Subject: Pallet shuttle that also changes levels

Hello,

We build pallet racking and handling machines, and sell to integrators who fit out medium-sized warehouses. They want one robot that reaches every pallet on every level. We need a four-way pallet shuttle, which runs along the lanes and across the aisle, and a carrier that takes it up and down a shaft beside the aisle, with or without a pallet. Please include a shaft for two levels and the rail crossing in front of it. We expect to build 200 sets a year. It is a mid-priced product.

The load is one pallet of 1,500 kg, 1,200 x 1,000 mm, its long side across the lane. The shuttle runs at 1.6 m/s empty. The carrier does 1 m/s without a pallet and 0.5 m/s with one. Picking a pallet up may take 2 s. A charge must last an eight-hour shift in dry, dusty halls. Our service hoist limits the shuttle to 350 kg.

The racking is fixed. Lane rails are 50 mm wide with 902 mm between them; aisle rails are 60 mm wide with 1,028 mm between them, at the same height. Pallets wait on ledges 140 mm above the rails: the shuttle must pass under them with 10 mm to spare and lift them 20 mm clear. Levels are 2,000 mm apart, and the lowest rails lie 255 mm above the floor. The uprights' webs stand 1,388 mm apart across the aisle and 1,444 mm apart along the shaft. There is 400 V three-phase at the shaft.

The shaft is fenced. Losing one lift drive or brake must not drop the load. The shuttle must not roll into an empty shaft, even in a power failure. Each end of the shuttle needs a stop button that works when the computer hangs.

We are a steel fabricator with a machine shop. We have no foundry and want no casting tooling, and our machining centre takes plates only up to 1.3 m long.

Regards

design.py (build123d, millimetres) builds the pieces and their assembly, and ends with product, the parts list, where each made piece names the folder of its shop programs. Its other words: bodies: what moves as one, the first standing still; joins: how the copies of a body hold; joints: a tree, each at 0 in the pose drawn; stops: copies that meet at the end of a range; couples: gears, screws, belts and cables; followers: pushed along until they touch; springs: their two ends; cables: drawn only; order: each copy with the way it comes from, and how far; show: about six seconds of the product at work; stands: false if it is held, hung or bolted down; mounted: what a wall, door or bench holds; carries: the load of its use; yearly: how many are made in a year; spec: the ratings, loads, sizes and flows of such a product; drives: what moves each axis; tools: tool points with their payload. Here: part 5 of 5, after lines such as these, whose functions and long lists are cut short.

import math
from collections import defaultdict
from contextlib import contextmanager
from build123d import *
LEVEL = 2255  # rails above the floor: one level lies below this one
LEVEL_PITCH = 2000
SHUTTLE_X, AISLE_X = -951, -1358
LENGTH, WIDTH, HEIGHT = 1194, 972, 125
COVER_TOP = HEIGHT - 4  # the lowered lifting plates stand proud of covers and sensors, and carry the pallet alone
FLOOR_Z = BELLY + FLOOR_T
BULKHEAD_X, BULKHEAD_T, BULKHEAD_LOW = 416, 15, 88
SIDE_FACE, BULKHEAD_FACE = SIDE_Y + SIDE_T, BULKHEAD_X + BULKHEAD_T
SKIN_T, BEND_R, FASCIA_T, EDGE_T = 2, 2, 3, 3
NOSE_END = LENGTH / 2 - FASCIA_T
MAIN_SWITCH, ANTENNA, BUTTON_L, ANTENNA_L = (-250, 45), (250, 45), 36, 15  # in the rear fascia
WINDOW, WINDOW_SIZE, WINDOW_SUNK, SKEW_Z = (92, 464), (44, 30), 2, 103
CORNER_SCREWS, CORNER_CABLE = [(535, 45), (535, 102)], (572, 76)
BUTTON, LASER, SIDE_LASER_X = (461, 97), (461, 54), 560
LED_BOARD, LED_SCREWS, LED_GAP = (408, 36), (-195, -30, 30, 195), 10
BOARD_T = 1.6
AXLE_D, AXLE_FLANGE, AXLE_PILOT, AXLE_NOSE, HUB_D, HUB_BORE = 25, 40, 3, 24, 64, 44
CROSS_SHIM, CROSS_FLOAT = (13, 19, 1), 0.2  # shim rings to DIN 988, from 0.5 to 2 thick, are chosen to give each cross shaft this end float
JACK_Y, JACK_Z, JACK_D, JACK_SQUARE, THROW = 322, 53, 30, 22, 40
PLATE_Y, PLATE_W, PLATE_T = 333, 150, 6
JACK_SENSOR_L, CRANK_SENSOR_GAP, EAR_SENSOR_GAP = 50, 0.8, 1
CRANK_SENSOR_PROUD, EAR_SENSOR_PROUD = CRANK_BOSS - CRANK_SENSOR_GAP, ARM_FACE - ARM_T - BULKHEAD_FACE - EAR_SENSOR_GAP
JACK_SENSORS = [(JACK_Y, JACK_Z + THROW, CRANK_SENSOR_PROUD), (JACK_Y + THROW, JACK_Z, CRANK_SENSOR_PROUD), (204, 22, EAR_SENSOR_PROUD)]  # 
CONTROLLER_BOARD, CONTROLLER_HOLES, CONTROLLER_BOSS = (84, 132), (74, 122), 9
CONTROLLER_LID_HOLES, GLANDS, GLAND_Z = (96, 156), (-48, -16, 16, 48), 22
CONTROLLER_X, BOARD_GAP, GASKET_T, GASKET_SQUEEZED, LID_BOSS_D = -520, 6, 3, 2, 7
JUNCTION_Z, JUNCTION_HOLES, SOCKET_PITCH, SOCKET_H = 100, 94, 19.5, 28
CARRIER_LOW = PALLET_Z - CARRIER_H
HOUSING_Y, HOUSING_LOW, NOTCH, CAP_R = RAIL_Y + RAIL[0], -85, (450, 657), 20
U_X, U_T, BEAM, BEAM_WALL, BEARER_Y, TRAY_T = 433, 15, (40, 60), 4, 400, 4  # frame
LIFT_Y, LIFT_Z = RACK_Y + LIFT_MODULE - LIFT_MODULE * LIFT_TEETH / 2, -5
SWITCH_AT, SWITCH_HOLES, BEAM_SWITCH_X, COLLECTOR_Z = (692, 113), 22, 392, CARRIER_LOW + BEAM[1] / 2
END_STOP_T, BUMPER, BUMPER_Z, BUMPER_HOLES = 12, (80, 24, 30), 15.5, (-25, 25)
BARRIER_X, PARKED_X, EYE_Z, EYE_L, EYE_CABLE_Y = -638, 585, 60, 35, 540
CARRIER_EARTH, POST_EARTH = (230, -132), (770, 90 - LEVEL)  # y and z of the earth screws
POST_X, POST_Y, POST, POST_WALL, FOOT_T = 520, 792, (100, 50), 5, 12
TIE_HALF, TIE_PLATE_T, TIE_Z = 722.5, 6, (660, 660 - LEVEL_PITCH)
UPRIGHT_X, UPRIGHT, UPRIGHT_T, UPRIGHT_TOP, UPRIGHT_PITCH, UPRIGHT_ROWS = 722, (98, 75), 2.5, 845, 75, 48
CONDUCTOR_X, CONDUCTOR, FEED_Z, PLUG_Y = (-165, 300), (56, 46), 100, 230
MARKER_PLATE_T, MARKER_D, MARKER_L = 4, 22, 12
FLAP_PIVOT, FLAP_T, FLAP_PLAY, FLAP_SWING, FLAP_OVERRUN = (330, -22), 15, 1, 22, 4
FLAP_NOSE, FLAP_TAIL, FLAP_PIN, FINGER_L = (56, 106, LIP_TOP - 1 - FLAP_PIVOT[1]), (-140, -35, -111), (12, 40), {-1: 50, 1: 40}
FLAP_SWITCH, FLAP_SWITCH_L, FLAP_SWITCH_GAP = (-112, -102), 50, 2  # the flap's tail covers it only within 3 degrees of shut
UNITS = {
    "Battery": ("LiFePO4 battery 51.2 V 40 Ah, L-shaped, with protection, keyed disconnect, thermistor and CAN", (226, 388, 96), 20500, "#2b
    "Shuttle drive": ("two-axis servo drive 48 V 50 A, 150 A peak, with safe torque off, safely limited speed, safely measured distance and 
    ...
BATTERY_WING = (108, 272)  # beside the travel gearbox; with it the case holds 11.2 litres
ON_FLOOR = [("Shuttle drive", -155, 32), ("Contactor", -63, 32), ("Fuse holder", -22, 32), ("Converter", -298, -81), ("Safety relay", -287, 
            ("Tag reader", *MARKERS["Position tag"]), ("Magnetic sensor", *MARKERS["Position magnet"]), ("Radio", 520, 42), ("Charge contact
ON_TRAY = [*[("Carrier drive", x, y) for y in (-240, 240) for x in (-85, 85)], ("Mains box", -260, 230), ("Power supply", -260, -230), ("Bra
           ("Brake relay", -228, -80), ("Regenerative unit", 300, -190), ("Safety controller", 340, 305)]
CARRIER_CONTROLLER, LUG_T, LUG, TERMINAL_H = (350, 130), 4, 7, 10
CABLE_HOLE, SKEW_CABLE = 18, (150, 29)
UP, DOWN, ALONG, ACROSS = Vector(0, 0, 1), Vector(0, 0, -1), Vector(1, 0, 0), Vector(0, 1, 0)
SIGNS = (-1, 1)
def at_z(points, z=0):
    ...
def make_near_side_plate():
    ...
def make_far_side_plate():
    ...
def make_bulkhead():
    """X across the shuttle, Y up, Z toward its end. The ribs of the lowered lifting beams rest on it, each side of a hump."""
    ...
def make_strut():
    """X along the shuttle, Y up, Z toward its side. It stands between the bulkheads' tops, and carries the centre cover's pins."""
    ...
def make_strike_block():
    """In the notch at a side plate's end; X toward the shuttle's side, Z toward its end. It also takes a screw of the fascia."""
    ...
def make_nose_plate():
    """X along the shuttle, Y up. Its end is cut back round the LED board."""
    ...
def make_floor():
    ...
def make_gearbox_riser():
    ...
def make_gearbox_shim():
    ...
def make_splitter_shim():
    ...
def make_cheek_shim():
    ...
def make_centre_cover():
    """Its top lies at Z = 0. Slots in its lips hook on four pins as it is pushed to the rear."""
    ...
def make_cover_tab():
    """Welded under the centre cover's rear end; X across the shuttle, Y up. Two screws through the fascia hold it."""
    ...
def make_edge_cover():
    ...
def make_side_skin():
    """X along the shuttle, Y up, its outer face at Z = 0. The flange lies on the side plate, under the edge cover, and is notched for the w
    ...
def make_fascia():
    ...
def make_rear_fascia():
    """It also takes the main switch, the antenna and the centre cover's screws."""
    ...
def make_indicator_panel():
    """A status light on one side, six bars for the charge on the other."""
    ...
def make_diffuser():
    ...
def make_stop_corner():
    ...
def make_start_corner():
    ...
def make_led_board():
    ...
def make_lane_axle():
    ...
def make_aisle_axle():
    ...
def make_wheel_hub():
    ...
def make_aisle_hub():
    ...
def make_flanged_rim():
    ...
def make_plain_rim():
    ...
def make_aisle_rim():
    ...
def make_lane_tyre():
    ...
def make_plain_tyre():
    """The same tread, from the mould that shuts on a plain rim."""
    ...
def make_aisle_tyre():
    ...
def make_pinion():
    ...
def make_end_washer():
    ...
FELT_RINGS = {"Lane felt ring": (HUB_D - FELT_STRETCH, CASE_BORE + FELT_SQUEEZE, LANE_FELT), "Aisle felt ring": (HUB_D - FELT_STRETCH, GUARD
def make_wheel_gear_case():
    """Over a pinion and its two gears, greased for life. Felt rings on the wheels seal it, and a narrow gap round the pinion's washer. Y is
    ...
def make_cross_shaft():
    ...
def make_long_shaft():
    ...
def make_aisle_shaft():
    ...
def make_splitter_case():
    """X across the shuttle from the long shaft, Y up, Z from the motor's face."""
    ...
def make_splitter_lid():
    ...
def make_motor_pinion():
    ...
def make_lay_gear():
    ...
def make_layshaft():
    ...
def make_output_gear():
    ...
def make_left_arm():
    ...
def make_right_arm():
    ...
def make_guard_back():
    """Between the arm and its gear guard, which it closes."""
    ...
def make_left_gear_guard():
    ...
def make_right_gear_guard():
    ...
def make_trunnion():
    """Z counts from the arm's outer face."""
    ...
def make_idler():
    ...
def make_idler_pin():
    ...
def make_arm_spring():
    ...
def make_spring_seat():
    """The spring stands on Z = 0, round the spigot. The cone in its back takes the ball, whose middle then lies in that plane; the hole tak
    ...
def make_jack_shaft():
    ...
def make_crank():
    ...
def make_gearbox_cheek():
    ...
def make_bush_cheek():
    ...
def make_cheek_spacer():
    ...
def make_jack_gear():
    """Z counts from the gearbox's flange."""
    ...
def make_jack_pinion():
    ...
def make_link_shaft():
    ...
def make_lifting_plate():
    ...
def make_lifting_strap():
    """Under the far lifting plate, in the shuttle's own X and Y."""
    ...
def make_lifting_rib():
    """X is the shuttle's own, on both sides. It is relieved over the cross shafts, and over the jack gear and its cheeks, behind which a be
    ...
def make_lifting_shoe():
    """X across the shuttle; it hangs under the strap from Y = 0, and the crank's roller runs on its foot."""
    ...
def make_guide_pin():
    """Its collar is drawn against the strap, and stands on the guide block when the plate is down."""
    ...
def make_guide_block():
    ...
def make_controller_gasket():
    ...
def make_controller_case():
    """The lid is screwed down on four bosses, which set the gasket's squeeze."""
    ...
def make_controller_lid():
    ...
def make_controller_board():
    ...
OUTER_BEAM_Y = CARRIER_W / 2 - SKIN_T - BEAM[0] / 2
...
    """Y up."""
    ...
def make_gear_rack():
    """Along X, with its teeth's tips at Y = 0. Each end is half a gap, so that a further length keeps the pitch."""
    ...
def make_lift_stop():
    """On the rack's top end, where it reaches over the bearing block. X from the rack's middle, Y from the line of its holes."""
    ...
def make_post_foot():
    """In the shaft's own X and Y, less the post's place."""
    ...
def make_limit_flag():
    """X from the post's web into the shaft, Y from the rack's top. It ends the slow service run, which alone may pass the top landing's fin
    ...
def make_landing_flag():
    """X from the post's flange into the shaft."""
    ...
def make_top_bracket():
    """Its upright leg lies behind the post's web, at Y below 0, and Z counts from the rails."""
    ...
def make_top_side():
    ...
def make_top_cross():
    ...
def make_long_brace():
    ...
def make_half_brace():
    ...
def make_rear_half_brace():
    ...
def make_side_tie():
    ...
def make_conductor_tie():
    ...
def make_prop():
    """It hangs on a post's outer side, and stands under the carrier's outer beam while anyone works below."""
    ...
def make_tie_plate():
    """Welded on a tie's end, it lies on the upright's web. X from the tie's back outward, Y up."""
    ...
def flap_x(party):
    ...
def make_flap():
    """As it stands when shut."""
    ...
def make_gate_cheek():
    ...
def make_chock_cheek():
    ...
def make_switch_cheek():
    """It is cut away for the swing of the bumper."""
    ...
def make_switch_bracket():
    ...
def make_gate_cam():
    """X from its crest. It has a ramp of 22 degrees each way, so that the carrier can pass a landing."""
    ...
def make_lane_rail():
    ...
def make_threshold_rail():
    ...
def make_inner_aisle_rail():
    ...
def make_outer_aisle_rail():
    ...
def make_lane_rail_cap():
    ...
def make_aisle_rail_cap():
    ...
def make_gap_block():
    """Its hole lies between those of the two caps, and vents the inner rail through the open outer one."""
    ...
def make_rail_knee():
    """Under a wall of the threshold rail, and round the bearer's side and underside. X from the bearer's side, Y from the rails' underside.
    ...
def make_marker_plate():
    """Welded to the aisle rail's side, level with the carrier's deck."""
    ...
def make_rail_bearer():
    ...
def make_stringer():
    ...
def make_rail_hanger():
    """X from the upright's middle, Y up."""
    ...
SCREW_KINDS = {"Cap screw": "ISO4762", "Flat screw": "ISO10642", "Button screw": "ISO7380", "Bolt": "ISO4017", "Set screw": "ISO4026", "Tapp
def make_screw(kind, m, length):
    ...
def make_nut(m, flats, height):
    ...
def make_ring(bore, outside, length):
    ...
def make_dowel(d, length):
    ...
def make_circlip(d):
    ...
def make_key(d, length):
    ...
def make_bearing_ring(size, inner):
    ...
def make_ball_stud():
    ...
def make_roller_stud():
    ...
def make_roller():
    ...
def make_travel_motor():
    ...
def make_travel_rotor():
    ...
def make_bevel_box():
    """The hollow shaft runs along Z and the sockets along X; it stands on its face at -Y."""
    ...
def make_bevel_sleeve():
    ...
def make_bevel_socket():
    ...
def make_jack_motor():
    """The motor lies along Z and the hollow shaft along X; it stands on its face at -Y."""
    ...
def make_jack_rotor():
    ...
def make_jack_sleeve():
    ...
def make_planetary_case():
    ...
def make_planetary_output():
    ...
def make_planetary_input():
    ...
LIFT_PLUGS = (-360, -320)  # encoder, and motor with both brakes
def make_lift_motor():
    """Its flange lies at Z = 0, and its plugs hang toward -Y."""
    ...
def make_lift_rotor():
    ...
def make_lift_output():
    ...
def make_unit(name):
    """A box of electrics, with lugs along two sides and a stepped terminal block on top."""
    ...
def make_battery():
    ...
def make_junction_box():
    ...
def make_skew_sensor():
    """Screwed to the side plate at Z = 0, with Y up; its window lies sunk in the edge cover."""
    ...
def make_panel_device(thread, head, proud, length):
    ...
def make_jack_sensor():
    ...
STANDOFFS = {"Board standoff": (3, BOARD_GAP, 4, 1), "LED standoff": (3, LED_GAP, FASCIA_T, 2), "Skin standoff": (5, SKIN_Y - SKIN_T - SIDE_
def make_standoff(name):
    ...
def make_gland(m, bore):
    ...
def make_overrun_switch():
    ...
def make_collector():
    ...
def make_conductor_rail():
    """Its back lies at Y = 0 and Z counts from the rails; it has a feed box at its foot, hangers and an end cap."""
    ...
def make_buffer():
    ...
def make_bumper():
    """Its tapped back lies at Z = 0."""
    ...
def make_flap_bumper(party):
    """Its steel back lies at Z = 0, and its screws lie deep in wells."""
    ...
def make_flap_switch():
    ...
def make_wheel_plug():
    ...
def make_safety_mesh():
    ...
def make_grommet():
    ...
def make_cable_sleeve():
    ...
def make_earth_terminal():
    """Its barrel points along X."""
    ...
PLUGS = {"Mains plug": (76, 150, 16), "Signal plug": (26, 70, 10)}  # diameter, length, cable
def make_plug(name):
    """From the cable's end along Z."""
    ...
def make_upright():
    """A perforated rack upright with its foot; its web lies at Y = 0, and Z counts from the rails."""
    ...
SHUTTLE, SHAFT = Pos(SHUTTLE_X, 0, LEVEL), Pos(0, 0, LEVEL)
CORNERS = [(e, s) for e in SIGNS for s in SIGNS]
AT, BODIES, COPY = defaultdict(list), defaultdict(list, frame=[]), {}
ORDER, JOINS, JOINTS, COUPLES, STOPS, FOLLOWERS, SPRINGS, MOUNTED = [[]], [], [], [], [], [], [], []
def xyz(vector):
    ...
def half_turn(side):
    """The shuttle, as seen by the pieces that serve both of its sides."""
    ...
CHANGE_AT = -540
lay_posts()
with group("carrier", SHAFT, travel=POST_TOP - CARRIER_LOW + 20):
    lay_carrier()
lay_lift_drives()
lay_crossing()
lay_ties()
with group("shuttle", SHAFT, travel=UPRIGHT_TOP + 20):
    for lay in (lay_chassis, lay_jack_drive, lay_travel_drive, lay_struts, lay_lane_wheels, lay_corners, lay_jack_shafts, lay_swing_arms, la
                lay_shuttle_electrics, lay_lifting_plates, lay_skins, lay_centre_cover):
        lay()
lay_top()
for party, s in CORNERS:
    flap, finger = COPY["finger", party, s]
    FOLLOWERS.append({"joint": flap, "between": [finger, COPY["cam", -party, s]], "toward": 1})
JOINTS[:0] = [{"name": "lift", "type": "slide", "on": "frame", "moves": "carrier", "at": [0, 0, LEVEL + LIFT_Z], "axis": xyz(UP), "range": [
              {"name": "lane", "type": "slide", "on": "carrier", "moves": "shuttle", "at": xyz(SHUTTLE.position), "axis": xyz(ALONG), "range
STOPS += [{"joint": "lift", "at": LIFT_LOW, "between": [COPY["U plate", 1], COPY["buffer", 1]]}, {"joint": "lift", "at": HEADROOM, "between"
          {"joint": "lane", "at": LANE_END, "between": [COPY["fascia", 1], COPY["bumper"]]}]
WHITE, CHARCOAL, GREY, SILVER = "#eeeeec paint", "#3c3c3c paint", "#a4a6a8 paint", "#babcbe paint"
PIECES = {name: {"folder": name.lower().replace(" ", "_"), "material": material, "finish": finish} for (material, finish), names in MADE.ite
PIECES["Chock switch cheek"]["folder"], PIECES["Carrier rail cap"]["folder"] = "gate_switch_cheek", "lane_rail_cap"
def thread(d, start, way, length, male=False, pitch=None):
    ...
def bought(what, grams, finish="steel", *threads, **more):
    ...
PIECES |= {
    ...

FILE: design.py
    "Nut M22x1.5": bought("button nut M22x1.5", 7, "nickel", thread(22, (0, 0, 0), UP, 4, pitch=1.5)),
    "Overrun switch": bought("inductive safety switch 24 V", 60, "#e0b020 plastic"),
    "Flap switch": bought("inductive safety switch M12 24 V, two channels, for wiring in series", 40, "nickel", thread(12, (0, 0, 0), UP, FLAP_SWITCH_L, True, 1)),
    "Level switch": bought("inductive safety switch 24 V", 60, "#e0b020 plastic"),
    "Current collector": bought("current collector, four poles 40 A, with sprung brushes", 450, "dark grey plastic"),
    "Signal collector": bought("current collector, ten poles 24 V 6 A, with double sprung silver-graphite brushes", 480, "dark grey plastic"),
    **{name: bought(f"enclosed conductor rail, {poles}, with feed box", 6500, "#a9abad plastic", *[thread(8, (0, 0, z), -ACROSS, 16) for z in TIE_Z], thread(25, (0, 0, FEED_Z - LEVEL), -ACROSS, 10, pitch=1.5))
       for name, poles in (("Conductor rail", "four poles 400 V 60 A"), ("Signal rail", "ten poles 24 V 10 A"))},
    "Buffer": bought("cellular polyurethane buffer 100 x 50 with M12 stud and 10 mm steel striking plate", 950, "black rubber", thread(12, (0, 0, 0), DOWN, 11, True)),
    "Bumper": bought("polyurethane bumper 80 x 24 x 30 on a tapped steel back", 130, "black rubber", *[thread(6, (u, 0, 0), UP, 10) for u in BUMPER_HOLES]),
    "Gate bumper": bought("cellular polyurethane bumper 50 x 24 x 50 on a steel back, 80 J", 70, "black rubber"),
    "Chock bumper": bought("cellular polyurethane bumper 50 x 24 x 16 on a steel back, 20 J", 45, "black rubber"),
    "Shim ring": {"bought": "shim ring DIN 988 13 x 19 x 1", "material": "spring steel", "finish": "steel"},
    "Wheel plug": bought("grey rubber blanking plug for a bore of 44", 5, "#c9cbcc rubber", material="rubber EPDM"),
    **{name: {"bought": f"felt sealing ring {outside:g} x {thick}, for a hub of {HUB_D}", "material": "felt", "finish": "#8c8c88 felt"} for name, (_, outside, thick) in FELT_RINGS.items()},
    "Rack upright": bought("pallet rack upright 98 x 75 x 2.5 with foot", 16200, GREY),
    "Safety mesh": bought("welded wire mesh 100 x 100 x 4", 3450, SILVER, material="mild steel S235"),
    "Grommet": bought("grommet 15 for a hole of 20", 2, "black rubber", material="rubber EPDM"),
    "Cable sleeve": bought("cable sleeve 15 x 12 with a collar, for a hole of 18", 1, "black rubber", material="rubber EPDM"),
    "Earth terminal": bought("earth ring terminal M5 for 6 mm2", 3, "tin"),
    "Mains plug": bought("mains plug CEE 400 V 32 A, three phases and earth", 260, "#c8202c plastic"),
    "Signal plug": bought("signal plug M23, twelve poles, 24 V", 70, "nickel"),
    "Toothed washer": bought("toothed lock washer DIN 6798 A M5", 0.25, "zinc steel"),
    "Feed gland": bought("cable gland M25 with strain relief, for cables of 9 to 18", 25, "dark grey plastic", thread(25, (0, 0, 0), DOWN, 8, True, 1.5)),
    "Cable gland": {"bought": "GLAND M16"},
    "Nut M10": {"bought": "ISO4032 M10"},
    "Washer M12": {"bought": "ISO7089 M12"},
    **{name: bought(f"hexagon standoff M{m}x{length}, male and female", grams, "nickel", thread(m, (0, 0, 0), DOWN, stud, True), thread(m, (0, 0, length), DOWN, min(length - 2, 12)))
       for name, (m, length, stud, grams) in STANDOFFS.items()},
}
for name in AT:
    kind, _, size = name.rpartition(" ")
    if kind in SCREW_KINDS:
        PIECES[name] = {"bought": f"{SCREW_KINDS[kind]} {size}", **({"finish": "zinc steel"} if name in ("Flat screw M5x14", "Flat screw M4x10", "Flat screw M4x12", "Button screw M4x8", "Button screw M5x10") else {})}
    elif kind == "Dowel":
        PIECES[name] = {"bought": f"ISO2338 {size}"}
    elif kind == "Key":
        PIECES[name] = {"bought": f"parallel key DIN 6885 A {size}", "material": "steel C45"}
    elif kind == "Bush" and name not in PIECES:
        PIECES[name] = {"bought": f"wrapped bronze bush {size}, PTFE lined", "material": "phosphor bronze", "finish": "phosphor bronze"}
    elif kind == "Circlip":
        PIECES[name] = {"bought": f"circlip DIN 471 {size}", "material": "spring steel", "finish": "blackened steel", "flexible": True}
    elif size in ("inner", "outer"):
        number = kind.split()[1]
        PIECES[name] = {"bought": f"BEARING {number}"} if number in ("6002", "6204", "6804") else {"bought": f"ball bearing {number}-2RS C3", "material": "bearing steel 100Cr6"}

# ================================================================ Cables

CABLES, RED, BLACK, ORANGE, GREEN, VIOLET, YELLOW, EARTH = [], "red rubber", "black rubber", "orange rubber", "green rubber", "#6a3d9a rubber", "#e0b020 rubber", "#9acd32 rubber"


def cable(d, finish, body, place, *corners):
    """Straight runs between these corners, with bends of over three diameters' radius."""
    points = [(place * Pos(*corner)).position for corner in corners]
    ways = [(b - a).normalized() for a, b in zip(points, points[1:])]
    through = [(points[0], ways[0])]
    for corner, before, after in zip(points[1:], ways, ways[1:]):
        reach = 3.2 * d * math.tan(math.radians(before.get_angle(after)) / 2)
        through += [(corner - before * reach, before), (corner + after * reach, after)]
    CABLES.append({"d": d, "finish": finish, "through": [[body, xyz(at), xyz(way)] for at, way in [*through, (points[-1], ways[-1])]]})


def over(start, height, end):
    """From one plug up to this height, and down onto another."""
    return start, (*start[:2], height), (*end[:2], height), end


def terminals(name, floor=FLOOR_Z):
    return floor + UNITS[name][1][2] + TERMINAL_H


def flap_switch_back(party, s):
    return flap_x(party) + party * (FLAP_T / 2 + FLAP_SWITCH_GAP + FLAP_SWITCH_L), s * (FLAP_PIVOT[0] + FLAP_SWITCH[0]), FLAP_PIVOT[1] + FLAP_SWITCH[1]


def wire_shuttle():
    lead = lambda d, finish, *corners: cable(d, finish, "shuttle", SHUTTLE, *corners)
    drive, contactor, fuse, converter, relay = map(terminals, ("Shuttle drive", "Contactor", "Fuse holder", "Converter", "Safety relay"))
    (length, _, height), middle = UNITS["Battery"][1], ON_FLOOR[-1][1]
    battery, battery_end, roof = middle - length / 2 - BATTERY_WING[0], middle + length / 2, (FLOOR_Z + height + COVER_TOP - SKIN_T) / 2
    board, gland, z = CONTROLLER_X + CONTROLLER_BOARD[0] / 2 - 2, -BULKHEAD_X + 4, FLOOR_Z + GLAND_Z
    lead(7, RED, (battery, 58, 95), (-29, 58, 95), (-29, 58, fuse))
    lead(7, RED, *over((-18, 5, fuse), 98, (-66, 5, contactor)))
    lead(7, RED, *over((-60, 45, contactor), 98, (-108, 45, drive)))
    lead(7, BLACK, (battery, 25, 103), (-120, 25, 103), (-120, 25, drive))
    lead(5, BLACK, (battery, -27, 103), (-215, -27, 103), (-285, -45, 103), (-285, -45, converter))
    for finish, y in ((RED, -50), (BLACK, -34)):
        lead(7, finish, (480, y, terminals("Charge contacts") - 3), (battery_end, y, terminals("Charge contacts") - 3))
    for phase in range(3):
        lead(6, ORANGE, *[(8 * phase - 146, y, level) for y, level in ((20, drive), (20, 88), (-36, 88))])
        lead(5, ORANGE, *over((7 * phase - 112, 68, drive), 100, (7 * phase - 112, 104, 79)))
    lead(6, GREEN, (-102, 0, drive), (-102, 0, 88), (-102, -36, 88))
    lead(6, GREEN, *over((-130, 60, drive), 107, (-70, 104, 79)))
    lead(5, BLACK, *over((-300, -32, converter), 86, (-205, -5, drive)))
    lead(4, VIOLET, (battery, -10, 104), (-160, -10, 104), (-160, -10, drive))
    lead(5, BLACK, *over((-75, 35, contactor), 104, (-258, 35, relay)))
    lead(5, VIOLET, *over((-258, 55, relay), 86, (-205, 55, drive)))
    lead(5, RED, *over((-280, -30, converter), 70, (-280, 20, relay)))
    lead(5, RED, *over((-258, 75, relay), 86, (-205, 72, drive)))
    lead(4, YELLOW, (370, -90, terminals("Tag reader")), (370, -90, 85), (370, 45, 85), (370, 45, roof), (-190, 45, roof), (-190, 45, drive))
    lead(6, BLACK, (board, GLANDS[0], z), (-400, GLANDS[0], z), (-350, GLANDS[0], converter - 2), (-321, GLANDS[0], converter - 2))
    lead(7, BLACK, (board, GLANDS[1], z), (gland, GLANDS[1], z), (-385, -29, z), (-385, -29, roof), (350, -29, roof), (400, 0, JUNCTION_Z), (BULKHEAD_FACE, 0, JUNCTION_Z))
    lead(7, BLACK, (board, GLANDS[2], z), (gland, GLANDS[2], z), (-385, 7, z), (-385, 3, JUNCTION_Z), (-BULKHEAD_FACE, 3, JUNCTION_Z))
    lead(7, VIOLET, (board, GLANDS[3], z), (-400, GLANDS[3], z), (-360, GLANDS[3], relay - 1), (-322, GLANDS[3], relay - 1))
    (y, z), back = MAIN_SWITCH, LENGTH / 2 - BUTTON_L
    lead(4, BLACK, (back, y, z), (533, y, z), (530, -150, 64), (530, -84, 64), (battery_end, -84, 64))
    (y, z), back = ANTENNA, LENGTH / 2 - ANTENNA_L
    lead(3, BLACK, (back, y, z), (558, y, z), (555, 150, 63), (555, 50, 63), (555, 50, terminals("Radio")))
    for e in SIGNS:
        def sensor(k, *corners):
            cable(4, YELLOW, "shuttle", SHUTTLE * half_turn(e), (BULKHEAD_FACE + SOCKET_H, k * SOCKET_PITCH, JUNCTION_Z), *corners)

        def inward(k, x, *corners):
            """Back through the bulkhead's window."""
            y = k * SOCKET_PITCH
            sensor(k, (485, y, JUNCTION_Z), (485, y, 70), (x, y, 70), *corners)

        def to_corner(s, y, level, end):
            """Through the nose plate's window, and past the aisle wheel."""
            x = CORNER_CABLE[0] + 3
            return (545, y, level), (545, s * 170, level), (x, s * 250, level), (x, s * 439, level), end

        high, low = CORNER_CABLE[1] + 4, CORNER_CABLE[1] - 4
        button = lambda s: (570, s * (BUTTON[0] - 9), BUTTON[1] - 6)
        for k, level, end in ((-4, low, (SIDE_LASER_X + 3, -454, LASER[1] + 4)), (-3, high, button(-1)), (4, low, (572, LASER[0] - 7, LASER[1] + 6))):
            y = k * SOCKET_PITCH
            sensor(k, (480, y, JUNCTION_Z), (515, y, level), *to_corner(1 if k > 0 else -1, y, level, end))
        home = [(375, 68, roof), (-270, 68, roof), (-270, 68, relay)] if e > 0 else [(375, 68, 104), (305, 68, 104), (305, -20, 104), (305, -20, relay)]
        cable(4, RED, "shuttle", SHUTTLE * half_turn(e), *to_corner(1, 68, high, button(1))[::-1], (515, 68, high), (480, 68, 70), (400, 68, 70), *home)
        sensor(0, (530, 0, JUNCTION_Z), (555, 0, 68), (NOSE_END - LED_GAP - BOARD_T, 0, 68))
        x, z = SKEW_CABLE
        inward(-2, 405, (405, -110, 70), (405, -160, 60), (405, -250, 60), (405, -250, z), (405, -350, z), (x, -350, z), (x, -445, z), (x, -445, 100), (WINDOW[0] + 22, -445, 100))
        inward(-1, 398, (398, -118, 70), (398, -118, terminals("Tag reader" if e > 0 else "Tilt sensor")))
        if e > 0:
            inward(3, 385, (385, 130, 70), (385, 130, terminals("Magnetic sensor")))
            sensor(2, (500, 2 * SOCKET_PITCH, JUNCTION_Z), (500, 2 * SOCKET_PITCH, terminals("Radio")))
        else:
            inward(1, 374, (374, -JACK_SENSORS[2][0], 70), (374, -JACK_SENSORS[2][0], 22), (BULKHEAD_FACE + EAR_SENSOR_PROUD - JACK_SENSOR_L, -JACK_SENSORS[2][0], 22))
            inward(2, 367, (367, -220, 70), (385, -270, 78), (385, -304, 78), (385, -JACK_Y + 3, JACK_Z + THROW - 3))
            inward(3, 360, (360, -230, 70), (366, -280, 78), (385, -362, 78), (385, -362, JACK_Z + 4))


def wire_carrier():
    lead = lambda d, finish, *corners: cable(d, finish, "carrier", SHAFT, *corners)
    beam, z = OUTER_BEAM_Y + BEAM[0] / 2, CARRIER_LOW + TRAY_T + GLAND_Z
    board, glands = CARRIER_CONTROLLER[0] - CONTROLLER_BOARD[0] / 2 + 2, [CARRIER_CONTROLLER[1] - y for y in GLANDS]
    safety_x, safety_y = ON_TRAY[-1][1] - UNITS["Safety controller"][1][0] / 2, ON_TRAY[-1][2] + UNITS["Safety controller"][1][1] / 2
    lead(14, BLACK, (CONDUCTOR_X[0], beam, COLLECTOR_Z), (CONDUCTOR_X[0], 520, COLLECTOR_Z), (-260, 420, -110), (-260, 310, -110))
    lead(8, VIOLET, (CONDUCTOR_X[1], beam, COLLECTOR_Z), (CONDUCTOR_X[1], safety_y, COLLECTOR_Z))
    lead(14, BLACK, (-230, 150, -125), (-230, 40, -125), (205, 40, -125), (205, -20, -125))
    for d, finish, feed, y, x in ((14, BLACK, [(160, -230), (180, -230)], -230, 115), (6, VIOLET, [(160, 290), (safety_x, 290)], 290, 60), (8, BLACK, [(-205, -260), (-160, -260)], -260, 88),
                                  (8, RED, [(-203, -90), (-140, -90), (-140, -130)], -160, 35)):
        lead(d, finish, *at_z(feed, -108))
        lead(d, finish, (-10, y, -108), (10, y, -108))
        for e in SIGNS:
            lead(d, finish, (e * x, 130, -108), (e * x, -130, -108))
    brake, safety = [terminals(name, CARRIER_LOW + TRAY_T) for name in ("Brake relay", "Safety controller")]
    lead(8, BLACK, (-228, -165, -108), (-228, -115, -108))
    lead(6, VIOLET, (305, 275, safety), (305, 275, -40), (305, 100, -40), (-228, -80, -40), (-228, -80, brake))
    lead(6, VIOLET, (-200, 290, -108), (-160, 290, -108))
    for e, s in CORNERS:
        for d, finish, plug in zip((7, 12), (GREEN, ORANGE), LIFT_PLUGS):
            lead(d, finish, (e * (U_X + plug), s * 350, -100), (e * (U_X + plug), s * (LIFT_Y - 22), -100))
    y, earth_z = CARRIER_EARTH
    lead(5, EARTH, (-320, y + 60, earth_z), (3.6 - U_X, y + 60, earth_z), (3.6 - U_X, y + 20, earth_z))
    lead(10, BLACK, (-160, 140, -108), (-325, 140, -108))
    lead(8, BLACK, (-270, 150, -125), (-270, -165, -125))
    lead(6, BLACK, (-205, -200, -110), (-183, -200, -110), (-183, 0, -140), (230, 0, -140), (230, glands[0], -140), (262, glands[0], z), (board, glands[0], z))
    lead(7, VIOLET, (board, glands[3], z), (200, glands[3], z), (200, 270, z), (safety_x, 270, z))

    def from_eye(x, s, inside):
        """Through the U plate, along the housing, and down behind the rail."""
        back, e = HOUSING_Y + EYE_L, math.copysign(1, x)
        return (x, s * back, EYE_Z), (x, s * (back + 30), EYE_Z), (x - e * 40, s * (back + 30), EYE_Z), (e * 480, s * EYE_CABLE_Y, EYE_Z), (inside, s * EYE_CABLE_Y, EYE_Z)

    def from_switch(e, inside):
        """Over the motor, and down behind the rail."""
        y, level = SWITCH_AT
        return (e * (U_X + U_T), -e * y, level), (e * 300, -e * y, level), (inside, -e * y, 81), (inside, -e * EYE_CABLE_Y, 81)

    for s, way in zip(SIGNS, ([(-350, 170, -28), (325, 295, -28), (325, 295, safety)], [(-350, 250, -42), (305, 315, -42), (305, 315, safety)])):
        x, y, level = flap_switch_back(1, s)
        lead(5, YELLOW, (x, y, level), (-520, y, level), (-490, y, -60), (-410, y, -60), (-380, y, way[0][2]), *way[s > 0:])

    down, under = EYE_CABLE_Y, -88
    lead(5, YELLOW, *from_switch(1, 174), (174, -down, under), (174, 262, under), (safety_x, 262, under))
    lead(5, YELLOW, *from_switch(-1, -200), (-200, down, under), (-200, 440, under), (335, 440, under), (335, safety_y, under))
    lead(5, YELLOW, (BEAM_SWITCH_X, beam, COLLECTOR_Z), (BEAM_SWITCH_X, 600, COLLECTOR_Z), (375, 500, COLLECTOR_Z), (375, safety_y, COLLECTOR_Z))
    lead(5, YELLOW, *from_eye(BARRIER_X, 1, -250), (-250, down, under), (-250, 430, under), (320, 430, under), (320, safety_y, under))
    lead(5, YELLOW, *from_eye(BARRIER_X, -1, 166), (166, -down, under), (166, 276, under), (safety_x, 276, under))
    lead(5, YELLOW, *from_eye(PARKED_X, -1, 200), (200, -down, -95), (200, -480, -95), (174, -400, -95), (174, glands[2], -95), (225, glands[2], -95), (255, glands[2], z), (board, glands[2], z))
    lead(5, YELLOW, (-BEAM_SWITCH_X, beam, COLLECTOR_Z), (-BEAM_SWITCH_X, 600, COLLECTOR_Z), (-BEAM_SWITCH_X, 400, -130), (215, 400, -130), (215, glands[1], -130), (240, glands[1], -130),
         (262, glands[1], z), (board, glands[1], z))


def wire_gates():
    """Along the bearer, down the far upright, and over the floor behind the posts to the signal rail's feed box."""
    floor, feed = 3 - LEVEL, CONDUCTOR_X[1] - CONDUCTOR[0] / 2 - 12
    for s in SIGNS:
        x, y, z = flap_switch_back(-1, s)
        bearer, upright, aside = -784 + 4 * s, -UPRIGHT_X - 12, 4 * s
        cable(5, YELLOW, "frame", SHAFT, (x, y, z), (bearer, y, z), (bearer, 380, z), (bearer, 420, -185), (bearer, 640 + aside, -185), (bearer, 640 + aside, -300), (upright, 710 + aside, -400),
              (upright, 710 + aside, floor + 150), (bearer, 710 + aside, floor + 90), (bearer, 710 + aside, floor), (bearer, 880 - aside, floor), (200 - aside, 880 - aside, floor),
              (200 - aside, 770 - aside, floor + 70), (feed, 770 - aside, floor + 70))


wire_shuttle()
wire_carrier()
wire_gates()
for (plug_d, _, d), finish, x in zip(PLUGS.values(), (BLACK, VIOLET), CONDUCTOR_X):
    cable(d, finish, "frame", Pos(x, POST_Y, 0), (0, -10, FEED_Z), (0, 70, FEED_Z), (0, 170, plug_d / 2), (0, PLUG_Y, plug_d / 2))
flange, feed = POST[0] / 2 - POST_X + 3.6, CONDUCTOR_X[0] - CONDUCTOR[0] / 2 - 12
cable(5, EARTH, "frame", SHAFT * Pos(0, *POST_EARTH), (feed, 0, 0), (flange + 60, 0, 0), (flange + 60, 0, -40), (flange, 0, -40), (flange, 0, -20))


def placed(name, piece):
    return [place * piece for place in AT[name]]


if __name__ == "__main__":
    assembly = Compound(children=[
        *placed("Left post", make_left_post()),  # Left post
        *placed("Rack strip", make_rack_strip()),  # Rack strip
        *placed("Post foot", make_post_foot()),  # Post foot
        *placed("Gear rack", make_gear_rack()),  # Gear rack
        *placed("Rack shim", make_rack_shim()),  # Rack shim
        *placed("Right post", make_right_post()),  # Right post
        *placed("Landing flag", make_landing_flag()),  # Landing flag
        *placed("Tray", make_tray()),  # Tray
        *placed("U plate", make_u_plate()),  # U plate
        *placed("Frame beam", make_frame_beam()),  # Frame beam
        *placed("Carrier rail", make_carrier_rail()),  # Carrier rail
        *placed("Carrier rail cap", make_lane_rail_cap()),  # Carrier rail cap
        *placed("Pallet beam", make_pallet_beam()),  # Pallet beam
        *placed("End stop", make_end_stop()),  # End stop
        *placed("Chock cheek", make_chock_cheek()),  # Chock cheek
        *placed("Gate cheek", make_gate_cheek()),  # Gate cheek
        *placed("Chock switch cheek", make_switch_cheek()),  # Chock switch cheek
        *placed("Gate switch cheek", make_switch_cheek()),  # Gate switch cheek
        *placed("Switch bracket", make_switch_bracket()),  # Switch bracket
        *placed("Flap", make_flap()),  # Flap
        *placed("Gate cam", make_gate_cam()),  # Gate cam
        *placed("Collector beam", make_collector_beam()),  # Collector beam
        *placed("Controller case", make_controller_case()),  # Controller case
        *placed("Controller board", make_controller_board()),  # Controller board
        *placed("Controller gasket", make_controller_gasket()),  # Controller gasket
        *placed("Controller lid", make_controller_lid()),  # Controller lid
        *placed("Bearing block", make_bearing_block()),  # Bearing block
        *placed("Deck", make_deck()),  # Deck
        *placed("Pinion shaft", make_pinion_shaft()),  # Pinion shaft
        *placed("Housing", make_housing()),  # Housing
        *placed("Near housing", make_near_housing()),  # Near housing
        *placed("Left housing end", make_left_housing_end()),  # Left housing end
        *placed("Right housing end", make_right_housing_end()),  # Right housing end
        *placed("Pallet strip", make_pallet_strip()),  # Pallet strip
        *placed("Stringer", make_stringer()),  # Stringer
        *placed("Rail hanger", make_rail_hanger()),  # Rail hanger
        *placed("Rail bearer", make_rail_bearer()),  # Rail bearer
        *placed("Lane rail", make_lane_rail()),  # Lane rail
        *placed("Inner aisle rail", make_inner_aisle_rail()),  # Inner aisle rail
        *placed("Outer aisle rail", make_outer_aisle_rail()),  # Outer aisle rail
        *placed("Threshold rail", make_threshold_rail()),  # Threshold rail
        *placed("Lane rail cap", make_lane_rail_cap()),  # Lane rail cap
        *placed("Aisle rail cap", make_aisle_rail_cap()),  # Aisle rail cap
        *placed("Gap block", make_gap_block()),  # Gap block
        *placed("Rail knee", make_rail_knee()),  # Rail knee
        *placed("Marker plate", make_marker_plate()),  # Marker plate
        *placed("Side tie", make_side_tie()),  # Side tie
        *placed("Conductor tie", make_conductor_tie()),  # Conductor tie
        *placed("Tie plate", make_tie_plate()),  # Tie plate
        *placed("Prop", make_prop()),  # Prop
        *placed("Floor", make_floor()),  # Floor
        *placed("Bulkhead", make_bulkhead()),  # Bulkhead
        *placed("Near side plate", make_near_side_plate()),  # Near side plate
        *placed("Far side plate", make_far_side_plate()),  # Far side plate
        *placed("Nose plate", make_nose_plate()),  # Nose plate
        *placed("Strut", make_strut()),  # Strut
        *placed("Strike block", make_strike_block()),  # Strike block
        *placed("Link shaft", make_link_shaft()),  # Link shaft
        *placed("Gearbox cheek", make_gearbox_cheek()),  # Gearbox cheek
        *placed("Jack pinion", make_jack_pinion()),  # Jack pinion
        *placed("Jack gear", make_jack_gear()),  # Jack gear
        *placed("Cheek spacer", make_cheek_spacer()),  # Cheek spacer
        *placed("Bush cheek", make_bush_cheek()),  # Bush cheek
        *placed("Gearbox riser", make_gearbox_riser()),  # Gearbox riser
        *placed("Gearbox shim", make_gearbox_shim()),  # Gearbox shim
        *placed("Splitter shim", make_splitter_shim()),  # Splitter shim
        *placed("Cheek shim", make_cheek_shim()),  # Cheek shim
        *placed("Splitter case", make_splitter_case()),  # Splitter case
        *placed("Layshaft", make_layshaft()),  # Layshaft
        *placed("Lay gear", make_lay_gear()),  # Lay gear
        *placed("Output gear", make_output_gear()),  # Output gear
        *placed("Splitter lid", make_splitter_lid()),  # Splitter lid
        *placed("Motor pinion", make_motor_pinion()),  # Motor pinion
        *placed("End washer", make_end_washer()),  # End washer
        *placed("Long shaft", make_long_shaft()),  # Long shaft
        *placed("Cross shaft", make_cross_shaft()),  # Cross shaft
        *placed("Pinion", make_pinion()),  # Pinion
        *placed("Wheel gear case", make_wheel_gear_case()),  # Wheel gear case
        *placed("Wheel hub", make_wheel_hub()),  # Wheel hub
        *placed("Lane axle", make_lane_axle()),  # Lane axle
        *placed("Flanged rim", make_flanged_rim()),  # Flanged rim
        *placed("Lane tyre", make_lane_tyre()),  # Lane tyre
        *placed("Plain rim", make_plain_rim()),  # Plain rim
        *placed("Plain tyre", make_plain_tyre()),  # Plain tyre
        *placed("Stop corner", make_stop_corner()),  # Stop corner
        *placed("Start corner", make_start_corner()),  # Start corner
        *placed("Jack shaft", make_jack_shaft()),  # Jack shaft
        *placed("Crank", make_crank()),  # Crank
        *placed("Trunnion", make_trunnion()),  # Trunnion
        *placed("Aisle shaft", make_aisle_shaft()),  # Aisle shaft
        *placed("Left arm", make_left_arm()),  # Left arm
        *placed("Arm spring", make_arm_spring()),  # Arm spring
        *placed("Spring seat", make_spring_seat()),  # Spring seat
        *placed("Idler", make_idler()),  # Idler
        *placed("Idler pin", make_idler_pin()),  # Idler pin
        *placed("Guard back", make_guard_back()),  # Guard back
        *placed("Left gear guard", make_left_gear_guard()),  # Left gear guard
        *placed("Aisle axle", make_aisle_axle()),  # Aisle axle
        *placed("Aisle hub", make_aisle_hub()),  # Aisle hub
        *placed("Aisle rim", make_aisle_rim()),  # Aisle rim
        *placed("Aisle tyre", make_aisle_tyre()),  # Aisle tyre
        *placed("Right arm", make_right_arm()),  # Right arm
        *placed("Right gear guard", make_right_gear_guard()),  # Right gear guard
        *placed("Centre cover", make_centre_cover()),  # Centre cover
        *placed("Cover tab", make_cover_tab()),  # Cover tab
        *placed("Lifting strap", make_lifting_strap()),  # Lifting strap
        *placed("Lifting rib", make_lifting_rib()),  # Lifting rib
        *placed("Lifting shoe", make_lifting_shoe()),  # Lifting shoe
        *placed("Guide pin", make_guide_pin()),  # Guide pin
        *placed("Guide block", make_guide_block()),  # Guide block
        *placed("Lifting plate", make_lifting_plate()),  # Lifting plate
        *placed("Side skin", make_side_skin()),  # Side skin
        *placed("Edge cover", make_edge_cover()),  # Edge cover
        *placed("Fascia", make_fascia()),  # Fascia
        *placed("Rear fascia", make_rear_fascia()),  # Rear fascia
        *placed("LED board", make_led_board()),  # LED board
        *placed("Indicator panel", make_indicator_panel()),  # Indicator panel
        *placed("Diffuser", make_diffuser()),  # Diffuser
        *placed("Lift stop", make_lift_stop()),  # Lift stop
        *placed("Limit flag", make_limit_flag()),  # Limit flag
        *placed("Top side", make_top_side()),  # Top side
        *placed("Top cross", make_top_cross()),  # Top cross
        *placed("Long brace", make_long_brace()),  # Long brace
        *placed("Half brace", make_half_brace()),  # Half brace
        *placed("Rear half brace", make_rear_half_brace()),  # Rear half brace
        *placed("Top bracket", make_top_bracket()),  # Top bracket
        *placed("Aisle felt ring", make_ring(*FELT_RINGS["Aisle felt ring"])),  # Aisle felt ring
        *placed("Antenna", make_panel_device(12, 36, 7, ANTENNA_L)),  # Antenna
        *placed("Barrier receiver", make_panel_device(12, 15, 2, EYE_L)),  # Barrier receiver
        *placed("Barrier sender", make_panel_device(12, 15, 2, EYE_L)),  # Barrier sender
        *placed("Battery", make_battery()),  # Battery
        *placed("Bearing 3205 inner", make_bearing_ring("3205", True)),  # Bearing 3205 inner
        *placed("Bearing 3205 outer", make_bearing_ring("3205", False)),  # Bearing 3205 outer
        *placed("Bearing 6002 inner", make_bearing_ring("6002", True)),  # Bearing 6002 inner
        *placed("Bearing 6002 outer", make_bearing_ring("6002", False)),  # Bearing 6002 outer
        *placed("Bearing 6006 inner", make_bearing_ring("6006", True)),  # Bearing 6006 inner
        *placed("Bearing 6006 outer", make_bearing_ring("6006", False)),  # Bearing 6006 outer
        *placed("Bearing 6204 inner", make_bearing_ring("6204", True)),  # Bearing 6204 inner
        *placed("Bearing 6204 outer", make_bearing_ring("6204", False)),  # Bearing 6204 outer
        *placed("Bearing 6207 inner", make_bearing_ring("6207", True)),  # Bearing 6207 inner
        *placed("Bearing 6207 outer", make_bearing_ring("6207", False)),  # Bearing 6207 outer
        *placed("Bearing 6804 inner", make_bearing_ring("6804", True)),  # Bearing 6804 inner
        *placed("Bearing 6804 outer", make_bearing_ring("6804", False)),  # Bearing 6804 outer
        *placed("Bevel gearbox", make_bevel_box()),  # Bevel gearbox
        *placed("Bevel gearbox sleeve", make_bevel_sleeve()),  # Bevel gearbox sleeve
        *placed("Bevel gearbox socket", make_bevel_socket()),  # Bevel gearbox socket
        *placed("Board standoff", make_standoff("Board standoff")),  # Board standoff
        *placed("Bolt M10x20", make_screw("Bolt", 10, 20)),  # Bolt M10x20
        *placed("Bolt M10x25", make_screw("Bolt", 10, 25)),  # Bolt M10x25
        *placed("Bolt M8x16", make_screw("Bolt", 8, 16)),  # Bolt M8x16
        *placed("Brake relay", make_unit("Brake relay")),  # Brake relay
        *placed("Braking resistor", make_unit("Braking resistor")),  # Braking resistor
        *placed("Buffer", make_buffer()),  # Buffer
        *placed("Bumper", make_bumper()),  # Bumper
        *placed("Bush 25x28x40", make_ring(25, 28, 40)),  # Bush 25x28x40
        *placed("Bush 30x34x15", make_ring(30, 34, 15)),  # Bush 30x34x15
        *placed("Bush 40x44x15", make_ring(40, 44, 15)),  # Bush 40x44x15
        *placed("Bush 50x55x15", make_ring(50, 55, 15)),  # Bush 50x55x15
        *placed("Button screw M10x70", make_screw("Button screw", 10, 70)),  # Button screw M10x70
        *placed("Button screw M3x5", make_screw("Button screw", 3, 5)),  # Button screw M3x5
        *placed("Button screw M4x8", make_screw("Button screw", 4, 8)),  # Button screw M4x8
        *placed("Button screw M5x10", make_screw("Button screw", 5, 10)),  # Button screw M5x10
        *placed("Button screw M5x12", make_screw("Button screw", 5, 12)),  # Button screw M5x12
        *placed("Button screw M6x16", make_screw("Button screw", 6, 16)),  # Button screw M6x16
        *placed("Button screw M6x20", make_screw("Button screw", 6, 20)),  # Button screw M6x20
        *placed("Button screw M6x45", make_screw("Button screw", 6, 45)),  # Button screw M6x45
        *placed("Cable gland", make_gland(16, 9)),  # Cable gland
        *placed("Cable sleeve", make_cable_sleeve()),  # Cable sleeve
        *placed("Cap screw M10x30", make_screw("Cap screw", 10, 30)),  # Cap screw M10x30
        *placed("Cap screw M10x70", make_screw("Cap screw", 10, 70)),  # Cap screw M10x70
        *placed("Cap screw M10x90", make_screw("Cap screw", 10, 90)),  # Cap screw M10x90
        *placed("Cap screw M12x35", make_screw("Cap screw", 12, 35)),  # Cap screw M12x35
        *placed("Cap screw M12x80", make_screw("Cap screw", 12, 80)),  # Cap screw M12x80
        *placed("Cap screw M3x5", make_screw("Cap screw", 3, 5)),  # Cap screw M3x5
        *placed("Cap screw M4x12", make_screw("Cap screw", 4, 12)),  # Cap screw M4x12
        *placed("Cap screw M4x8", make_screw("Cap screw", 4, 8)),  # Cap screw M4x8
        *placed("Cap screw M5x10", make_screw("Cap screw", 5, 10)),  # Cap screw M5x10
        *placed("Cap screw M5x12", make_screw("Cap screw", 5, 12)),  # Cap screw M5x12
        *placed("Cap screw M5x50", make_screw("Cap screw", 5, 50)),  # Cap screw M5x50
        *placed("Cap screw M5x8", make_screw("Cap screw", 5, 8)),  # Cap screw M5x8
        *placed("Cap screw M6x20", make_screw("Cap screw", 6, 20)),  # Cap screw M6x20
        *placed("Cap screw M6x30", make_screw("Cap screw", 6, 30)),  # Cap screw M6x30
        *placed("Cap screw M8x25", make_screw("Cap screw", 8, 25)),  # Cap screw M8x25
        *placed("Cap screw M8x60", make_screw("Cap screw", 8, 60)),  # Cap screw M8x60
        *placed("Carrier drive", make_unit("Carrier drive")),  # Carrier drive
        *placed("Charge contacts", make_unit("Charge contacts")),  # Charge contacts
        *placed("Chock bumper", make_flap_bumper(1)),  # Chock bumper
        *placed("Circlip 25", make_circlip(25)),  # Circlip 25
        *placed("Circlip 35", make_circlip(35)),  # Circlip 35
        *placed("Circlip 40", make_circlip(40)),  # Circlip 40
        *placed("Conductor rail", make_conductor_rail()),  # Conductor rail
        *placed("Contactor", make_unit("Contactor")),  # Contactor
        *placed("Converter", make_unit("Converter")),  # Converter
        *placed("Current collector", make_collector()),  # Current collector
        *placed("Dowel 12x40", make_dowel(*FLAP_PIN)),  # Dowel 12x40
        *placed("Dowel 12x50", make_dowel(12, 50)),  # Dowel 12x50
        *placed("Dowel 12x70", make_dowel(12, 70)),  # Dowel 12x70
        *placed("Dowel 6x16", make_dowel(6, 16)),  # Dowel 6x16
        *placed("Dowel 6x24", make_dowel(6, 24)),  # Dowel 6x24
        *placed("Dowel 8x20", make_dowel(8, 20)),  # Dowel 8x20
        *placed("Earth terminal", make_earth_terminal()),  # Earth terminal
        *placed("Feed gland", make_gland(25, 16.5)),  # Feed gland
        *placed("Flap switch", make_flap_switch()),  # Flap switch
        *placed("Flat screw M10x25", make_screw("Flat screw", 10, 25)),  # Flat screw M10x25
        *placed("Flat screw M4x10", make_screw("Flat screw", 4, 10)),  # Flat screw M4x10
        *placed("Flat screw M4x12", make_screw("Flat screw", 4, 12)),  # Flat screw M4x12
        *placed("Flat screw M4x25", make_screw("Flat screw", 4, 25)),  # Flat screw M4x25
        *placed("Flat screw M5x12", make_screw("Flat screw", 5, 12)),  # Flat screw M5x12
        *placed("Flat screw M5x14", make_screw("Flat screw", 5, 14)),  # Flat screw M5x14
        *placed("Flat screw M5x25", make_screw("Flat screw", 5, 25)),  # Flat screw M5x25
        *placed("Flat screw M6x20", make_screw("Flat screw", 6, 20)),  # Flat screw M6x20
        *placed("Flat screw M6x25", make_screw("Flat screw", 6, 25)),  # Flat screw M6x25
        *placed("Flat screw M6x30", make_screw("Flat screw", 6, 30)),  # Flat screw M6x30
        *placed("Flat screw M8x20", make_screw("Flat screw", 8, 20)),  # Flat screw M8x20
        *placed("Flat screw M8x30", make_screw("Flat screw", 8, 30)),  # Flat screw M8x30
        *placed("Fuse holder", make_unit("Fuse holder")),  # Fuse holder
        *placed("Gate bumper", make_flap_bumper(-1)),  # Gate bumper
        *placed("Grommet", make_grommet()),  # Grommet
        *placed("Jack motor", make_jack_motor()),  # Jack motor
        *placed("Jack motor rotor", make_jack_rotor()),  # Jack motor rotor
        *placed("Jack motor sleeve", make_jack_sleeve()),  # Jack motor sleeve
        *placed("Jack sensor", make_jack_sensor()),  # Jack sensor
        *placed("Junction box", make_junction_box()),  # Junction box
        *placed("Key 5x5x20", make_key(14, 20)),  # Key 5x5x20
        *placed("Key 6x6x14", make_key(20, 14)),  # Key 6x6x14

        *placed("Key 6x6x25", make_key(20, 25)),  # Key 6x6x25
        *placed("Key 8x7x40", make_key(30, 40)),  # Key 8x7x40
        *placed("Key 8x7x56", make_key(30, 56)),  # Key 8x7x56
        *placed("LED standoff", make_standoff("LED standoff")),  # LED standoff
        *placed("Lane felt ring", make_ring(*FELT_RINGS["Lane felt ring"])),  # Lane felt ring
        *placed("Level switch", make_overrun_switch()),  # Level switch
        *placed("Lift gearmotor", make_lift_motor()),  # Lift gearmotor
        *placed("Lift gearmotor output", make_lift_output()),  # Lift gearmotor output
        *placed("Lift gearmotor rotor", make_lift_rotor()),  # Lift gearmotor rotor
        *placed("Magnetic sensor", make_unit("Magnetic sensor")),  # Magnetic sensor
        *placed("Main switch", make_panel_device(22, 28, 5, BUTTON_L)),  # Main switch
        *placed("Mains box", make_unit("Mains box")),  # Mains box
        *placed("Mains plug", make_plug("Mains plug")),  # Mains plug
        *placed("Nut M10", make_nut(10, 16, 8.4)),  # Nut M10
        *placed("Nut M12x1", make_nut(12, 17, 4)),  # Nut M12x1
        *placed("Nut M18x1", make_nut(18, 24, 4)),  # Nut M18x1
        *placed("Nut M22x1.5", make_nut(22, 27, 4)),  # Nut M22x1.5
        *placed("Nut M8x1", make_nut(8, 13, 4)),  # Nut M8x1
        *placed("Obstacle laser", make_panel_device(18, 22, 2, 32)),  # Obstacle laser
        *placed("Overrun switch", make_overrun_switch()),  # Overrun switch
        *placed("Parking photocell", make_panel_device(12, 15, 2, EYE_L)),  # Parking photocell
        *placed("Planetary gearbox", make_planetary_case()),  # Planetary gearbox
        *placed("Planetary input", make_planetary_input()),  # Planetary input
        *placed("Planetary output", make_planetary_output()),  # Planetary output
        *placed("Position magnet", make_panel_device(MARKER_D, 30, 2, MARKER_L)),  # Position magnet
        *placed("Position tag", make_panel_device(MARKER_D, 30, 2, MARKER_L)),  # Position tag
        *placed("Power supply", make_unit("Power supply")),  # Power supply
        *placed("Rack upright", make_upright()),  # Rack upright
        *placed("Radio", make_unit("Radio")),  # Radio
        *placed("Regenerative unit", make_unit("Regenerative unit")),  # Regenerative unit
        *placed("Roller", make_roller()),  # Roller
        *placed("Roller stud", make_roller_stud()),  # Roller stud
        *placed("Ball stud", make_ball_stud()),  # Ball stud
        *placed("Safety controller", make_unit("Safety controller")),  # Safety controller
        *placed("Safety mesh", make_safety_mesh()),  # Safety mesh
        *placed("Safety relay", make_unit("Safety relay")),  # Safety relay
        *placed("Set screw M8x12", make_screw("Set screw", 8, 12)),  # Set screw M8x12
        *placed("Shim ring", make_ring(*CROSS_SHIM)),  # Shim ring
        *placed("Shuttle drive", make_unit("Shuttle drive")),  # Shuttle drive
        *placed("Signal collector", make_collector()),  # Signal collector
        *placed("Signal plug", make_plug("Signal plug")),  # Signal plug
        *placed("Signal rail", make_conductor_rail()),  # Signal rail
        *placed("Skew sensor", make_skew_sensor()),  # Skew sensor
        *placed("Skin standoff", make_standoff("Skin standoff")),  # Skin standoff
        *placed("Start button", make_panel_device(22, 25, 2, BUTTON_L)),  # Start button
        *placed("Stop button", make_panel_device(22, 28, 7, BUTTON_L)),  # Stop button
        *placed("Tag reader", make_unit("Tag reader")),  # Tag reader
        *placed("Tapping screw 4.8x22", make_screw("Tapping screw", 4.8, 22)),  # Tapping screw 4.8x22
        *placed("Tilt sensor", make_unit("Tilt sensor")),  # Tilt sensor
        *placed("Toothed washer", make_ring(5.3, 10, 0.6)),  # Toothed washer
        *placed("Travel motor", make_travel_motor()),  # Travel motor
        *placed("Travel motor rotor", make_travel_rotor()),  # Travel motor rotor
        *placed("Washer M12", make_ring(13, 24, 2.5)),  # Washer M12
        *placed("Wheel plug", make_wheel_plug()),  # Wheel plug
    ])

product = {
    "name": "Six-way warehouse shuttle robot",
    "yearly": 200,
    "pieces": PIECES,
    "bodies": dict(BODIES),
    "joins": JOINS,
    "joints": JOINTS,
    "stops": STOPS,
    "couples": COUPLES,
    "followers": FOLLOWERS,
    "springs": SPRINGS,
    # Shuttle, 51.2 V from the battery: fuse 125 A, contactor, then the two-axis servo drive on 16 mm2 (red, black). The key switch works the battery's disconnect, which makes all of the shuttle dead.
    #   The contactor closes once its resistor has precharged the drive. The battery's protection keeps the charge contacts dead until a charger answers.
    #   Travel motor 2 kW, 50 A, 110 A peak, on three single cores of 10 mm2, and jack motor 1.5 kW, 37 A, 42 A peak, on three of 6 mm2 (orange), never both at once; each has a cable for encoder and brake (green).
    # Shuttle, 24 V 6 A from the converter, which hangs on the battery's fused outlet: one cable to the drive's logic, one to the controller, and one (red) to the safety relay.
    #   The brakes' 24 V reaches the drive only through two of that relay's contacts in series (red); the drive's safe brake control then switches both poles of each brake.
    #   A trunk with 24 V, CAN and eight inputs goes on to the junction box on each bulkhead.
    #   Front box, seven inputs: start button, two obstacle lasers, skew sensor, three jack sensors; on CAN: LED board, tilt sensor.
    #   Rear box, four inputs: start button, two obstacle lasers, skew sensor; on CAN: LED board, tag reader, magnetic sensor, radio, whose antenna stands outside the rear fascia.
    #   Each stop button has a cable of its own (red), with both of its contacts, to the safety relay. That feeds the drive's two torque-off channels, the brakes and the contactor's coil, reads the mirror contact,
    #   and is reset by a start button. The controller can only take the coil's supply away. CAN runs from the controller (violet) past the safety relay's terminals to the drive and the battery.
    #   The tag reader's two safe outputs have a cable of their own to the drive (yellow). Without them the drive keeps to its safely limited speed, 0.2 m/s; beyond that it takes the torque away and brakes.
    #   A tag for a fast stretch lifts this limit to 1.6 m/s, for a set distance that the drive measures by the travel motor's safety encoder.
    # Carrier, 400 V three-phase 32 A with earth, from the mains plug through one conductor rail: collector, mains box with its breaker and contactors, regenerative unit, then the four drives' DC link on 6 mm2.
    #   Lowering the full load at 0.5 m/s returns 9 kW to the mains; the braking resistor takes only the last stop when the mains fail.
    #   Earth leads (green and yellow) run from the rail's feed box to a screw of their own on a post, and from the mains box to one on the carrier's frame.
    #   Lift motors 4 kW, 9 A, 13 A peak: power with brake (orange) and encoder (green) from the drive beside each.
    # Carrier, 24 V 20 A from the power supply, which hangs ahead of the contactors: one cable to the drives' logic, one to the controller, and one to the brake relay. No plug of the controller carries more than 24 V.
    #   The eight brake coils, 1 A each, get their 24 V only through the brake relay's force-guided contacts (red), whatever a drive's own brake output does.
    #   The controller reads the level switch, by whose flags it checks the encoders at each landing.
    #   The safety controller reads, each on two channels, the three overrun switches, the light barrier across the entry, the two chocks' flap switches, the landing gates' flap switches, and the fence's stop circuit.
    #   It feeds safe torque off, both mains contactors and the brake relay's coils (violet), and reads their feedback contacts. It drops all three on a stop, on overspeed or when the four encoders part by 2 mm.
    #   It does so too if a flap has not shut once the carrier has left the landing, and the shuttle then gets no leave to come near the shaft.
    #   If the carrier passes a final limit outside the slow service run, it locks the lift, through a power cut too, until a fitter releases it.
    # Signal rail, ten poles: four for the two loops of the fence's stop circuit, three for the gates' two channels and their common, and three for CAN high, low and ground. The gates' switches are wired to its feed box (yellow).
    "cables": CABLES,
    "order": ORDER[0],
    "stands": False,
    "mounted": MOUNTED,
    # Lane: 6.4 N m x 8.65 x 0.88 on a radius of 55. This motor turns the aisle wheels too; the jack decides which set stands on its rails.
    # Jack: 4.8 N m x 200 x 0.84, held to the 2 x 200 N m of its planetary gearboxes; 90 degrees take 1.5 s. Its peak is 220 N m on each, and 440 if one side jams.
    # Lift: 4 x 19 N m x 15 x 0.95 on a radius of 40; 0.5 m/s with a pallet, 1 m/s without
    # The peaks are the current limits, set to what the gears bear.
    "drives": [{"joint": "lane", "by": ["Travel motor-1", "Travel motor rotor-1"], "rated": 880, "peak": 1900, "speed": 1600, "brake": True},
               {"joint": "jack", "by": ["Jack motor-1", "Jack motor rotor-1"], "rated": 770, "peak": 880, "speed": 60, "brake": True},
               {"joint": "lift", "by": ["Lift gearmotor-1", "Lift gearmotor rotor-1"], "rated": 27000, "peak": 36000, "speed": 1000, "brake": True}],
    # The pallet lies on both plates, half on each.
    "tools": [{"on": COPY["plate", s], "at": [SHUTTLE_X, s * PLATE_Y, LEVEL + HEIGHT], "payload_kg": 750} for s in SIGNS],
    "show": [{"move": {"lane": CHANGE_AT}, "seconds": 0.6}, {"move": {"jack": -90}, "seconds": 0.6}, {"move": {"jack": 90}, "seconds": 1}, {"move": {"lane": -SHUTTLE_X}, "seconds": 1.4},
             {"move": {"jack": 0}, "seconds": 0.5}, {"move": {"lift": -LEVEL_PITCH}, "seconds": 1.6}, {"move": {"lift": 0}, "seconds": 1.6}],
    "spec": {"grams": 1314000, "run_hours": 8,
             "work": [{"drive": "jack", "by": "motor", "out": "far plate", "travel": THROW, "newtons": 7360, "rated": 770000}]},
    "carries": [{"on": [COPY["plate", s] for s in SIGNS], "newtons": 14715}],
}
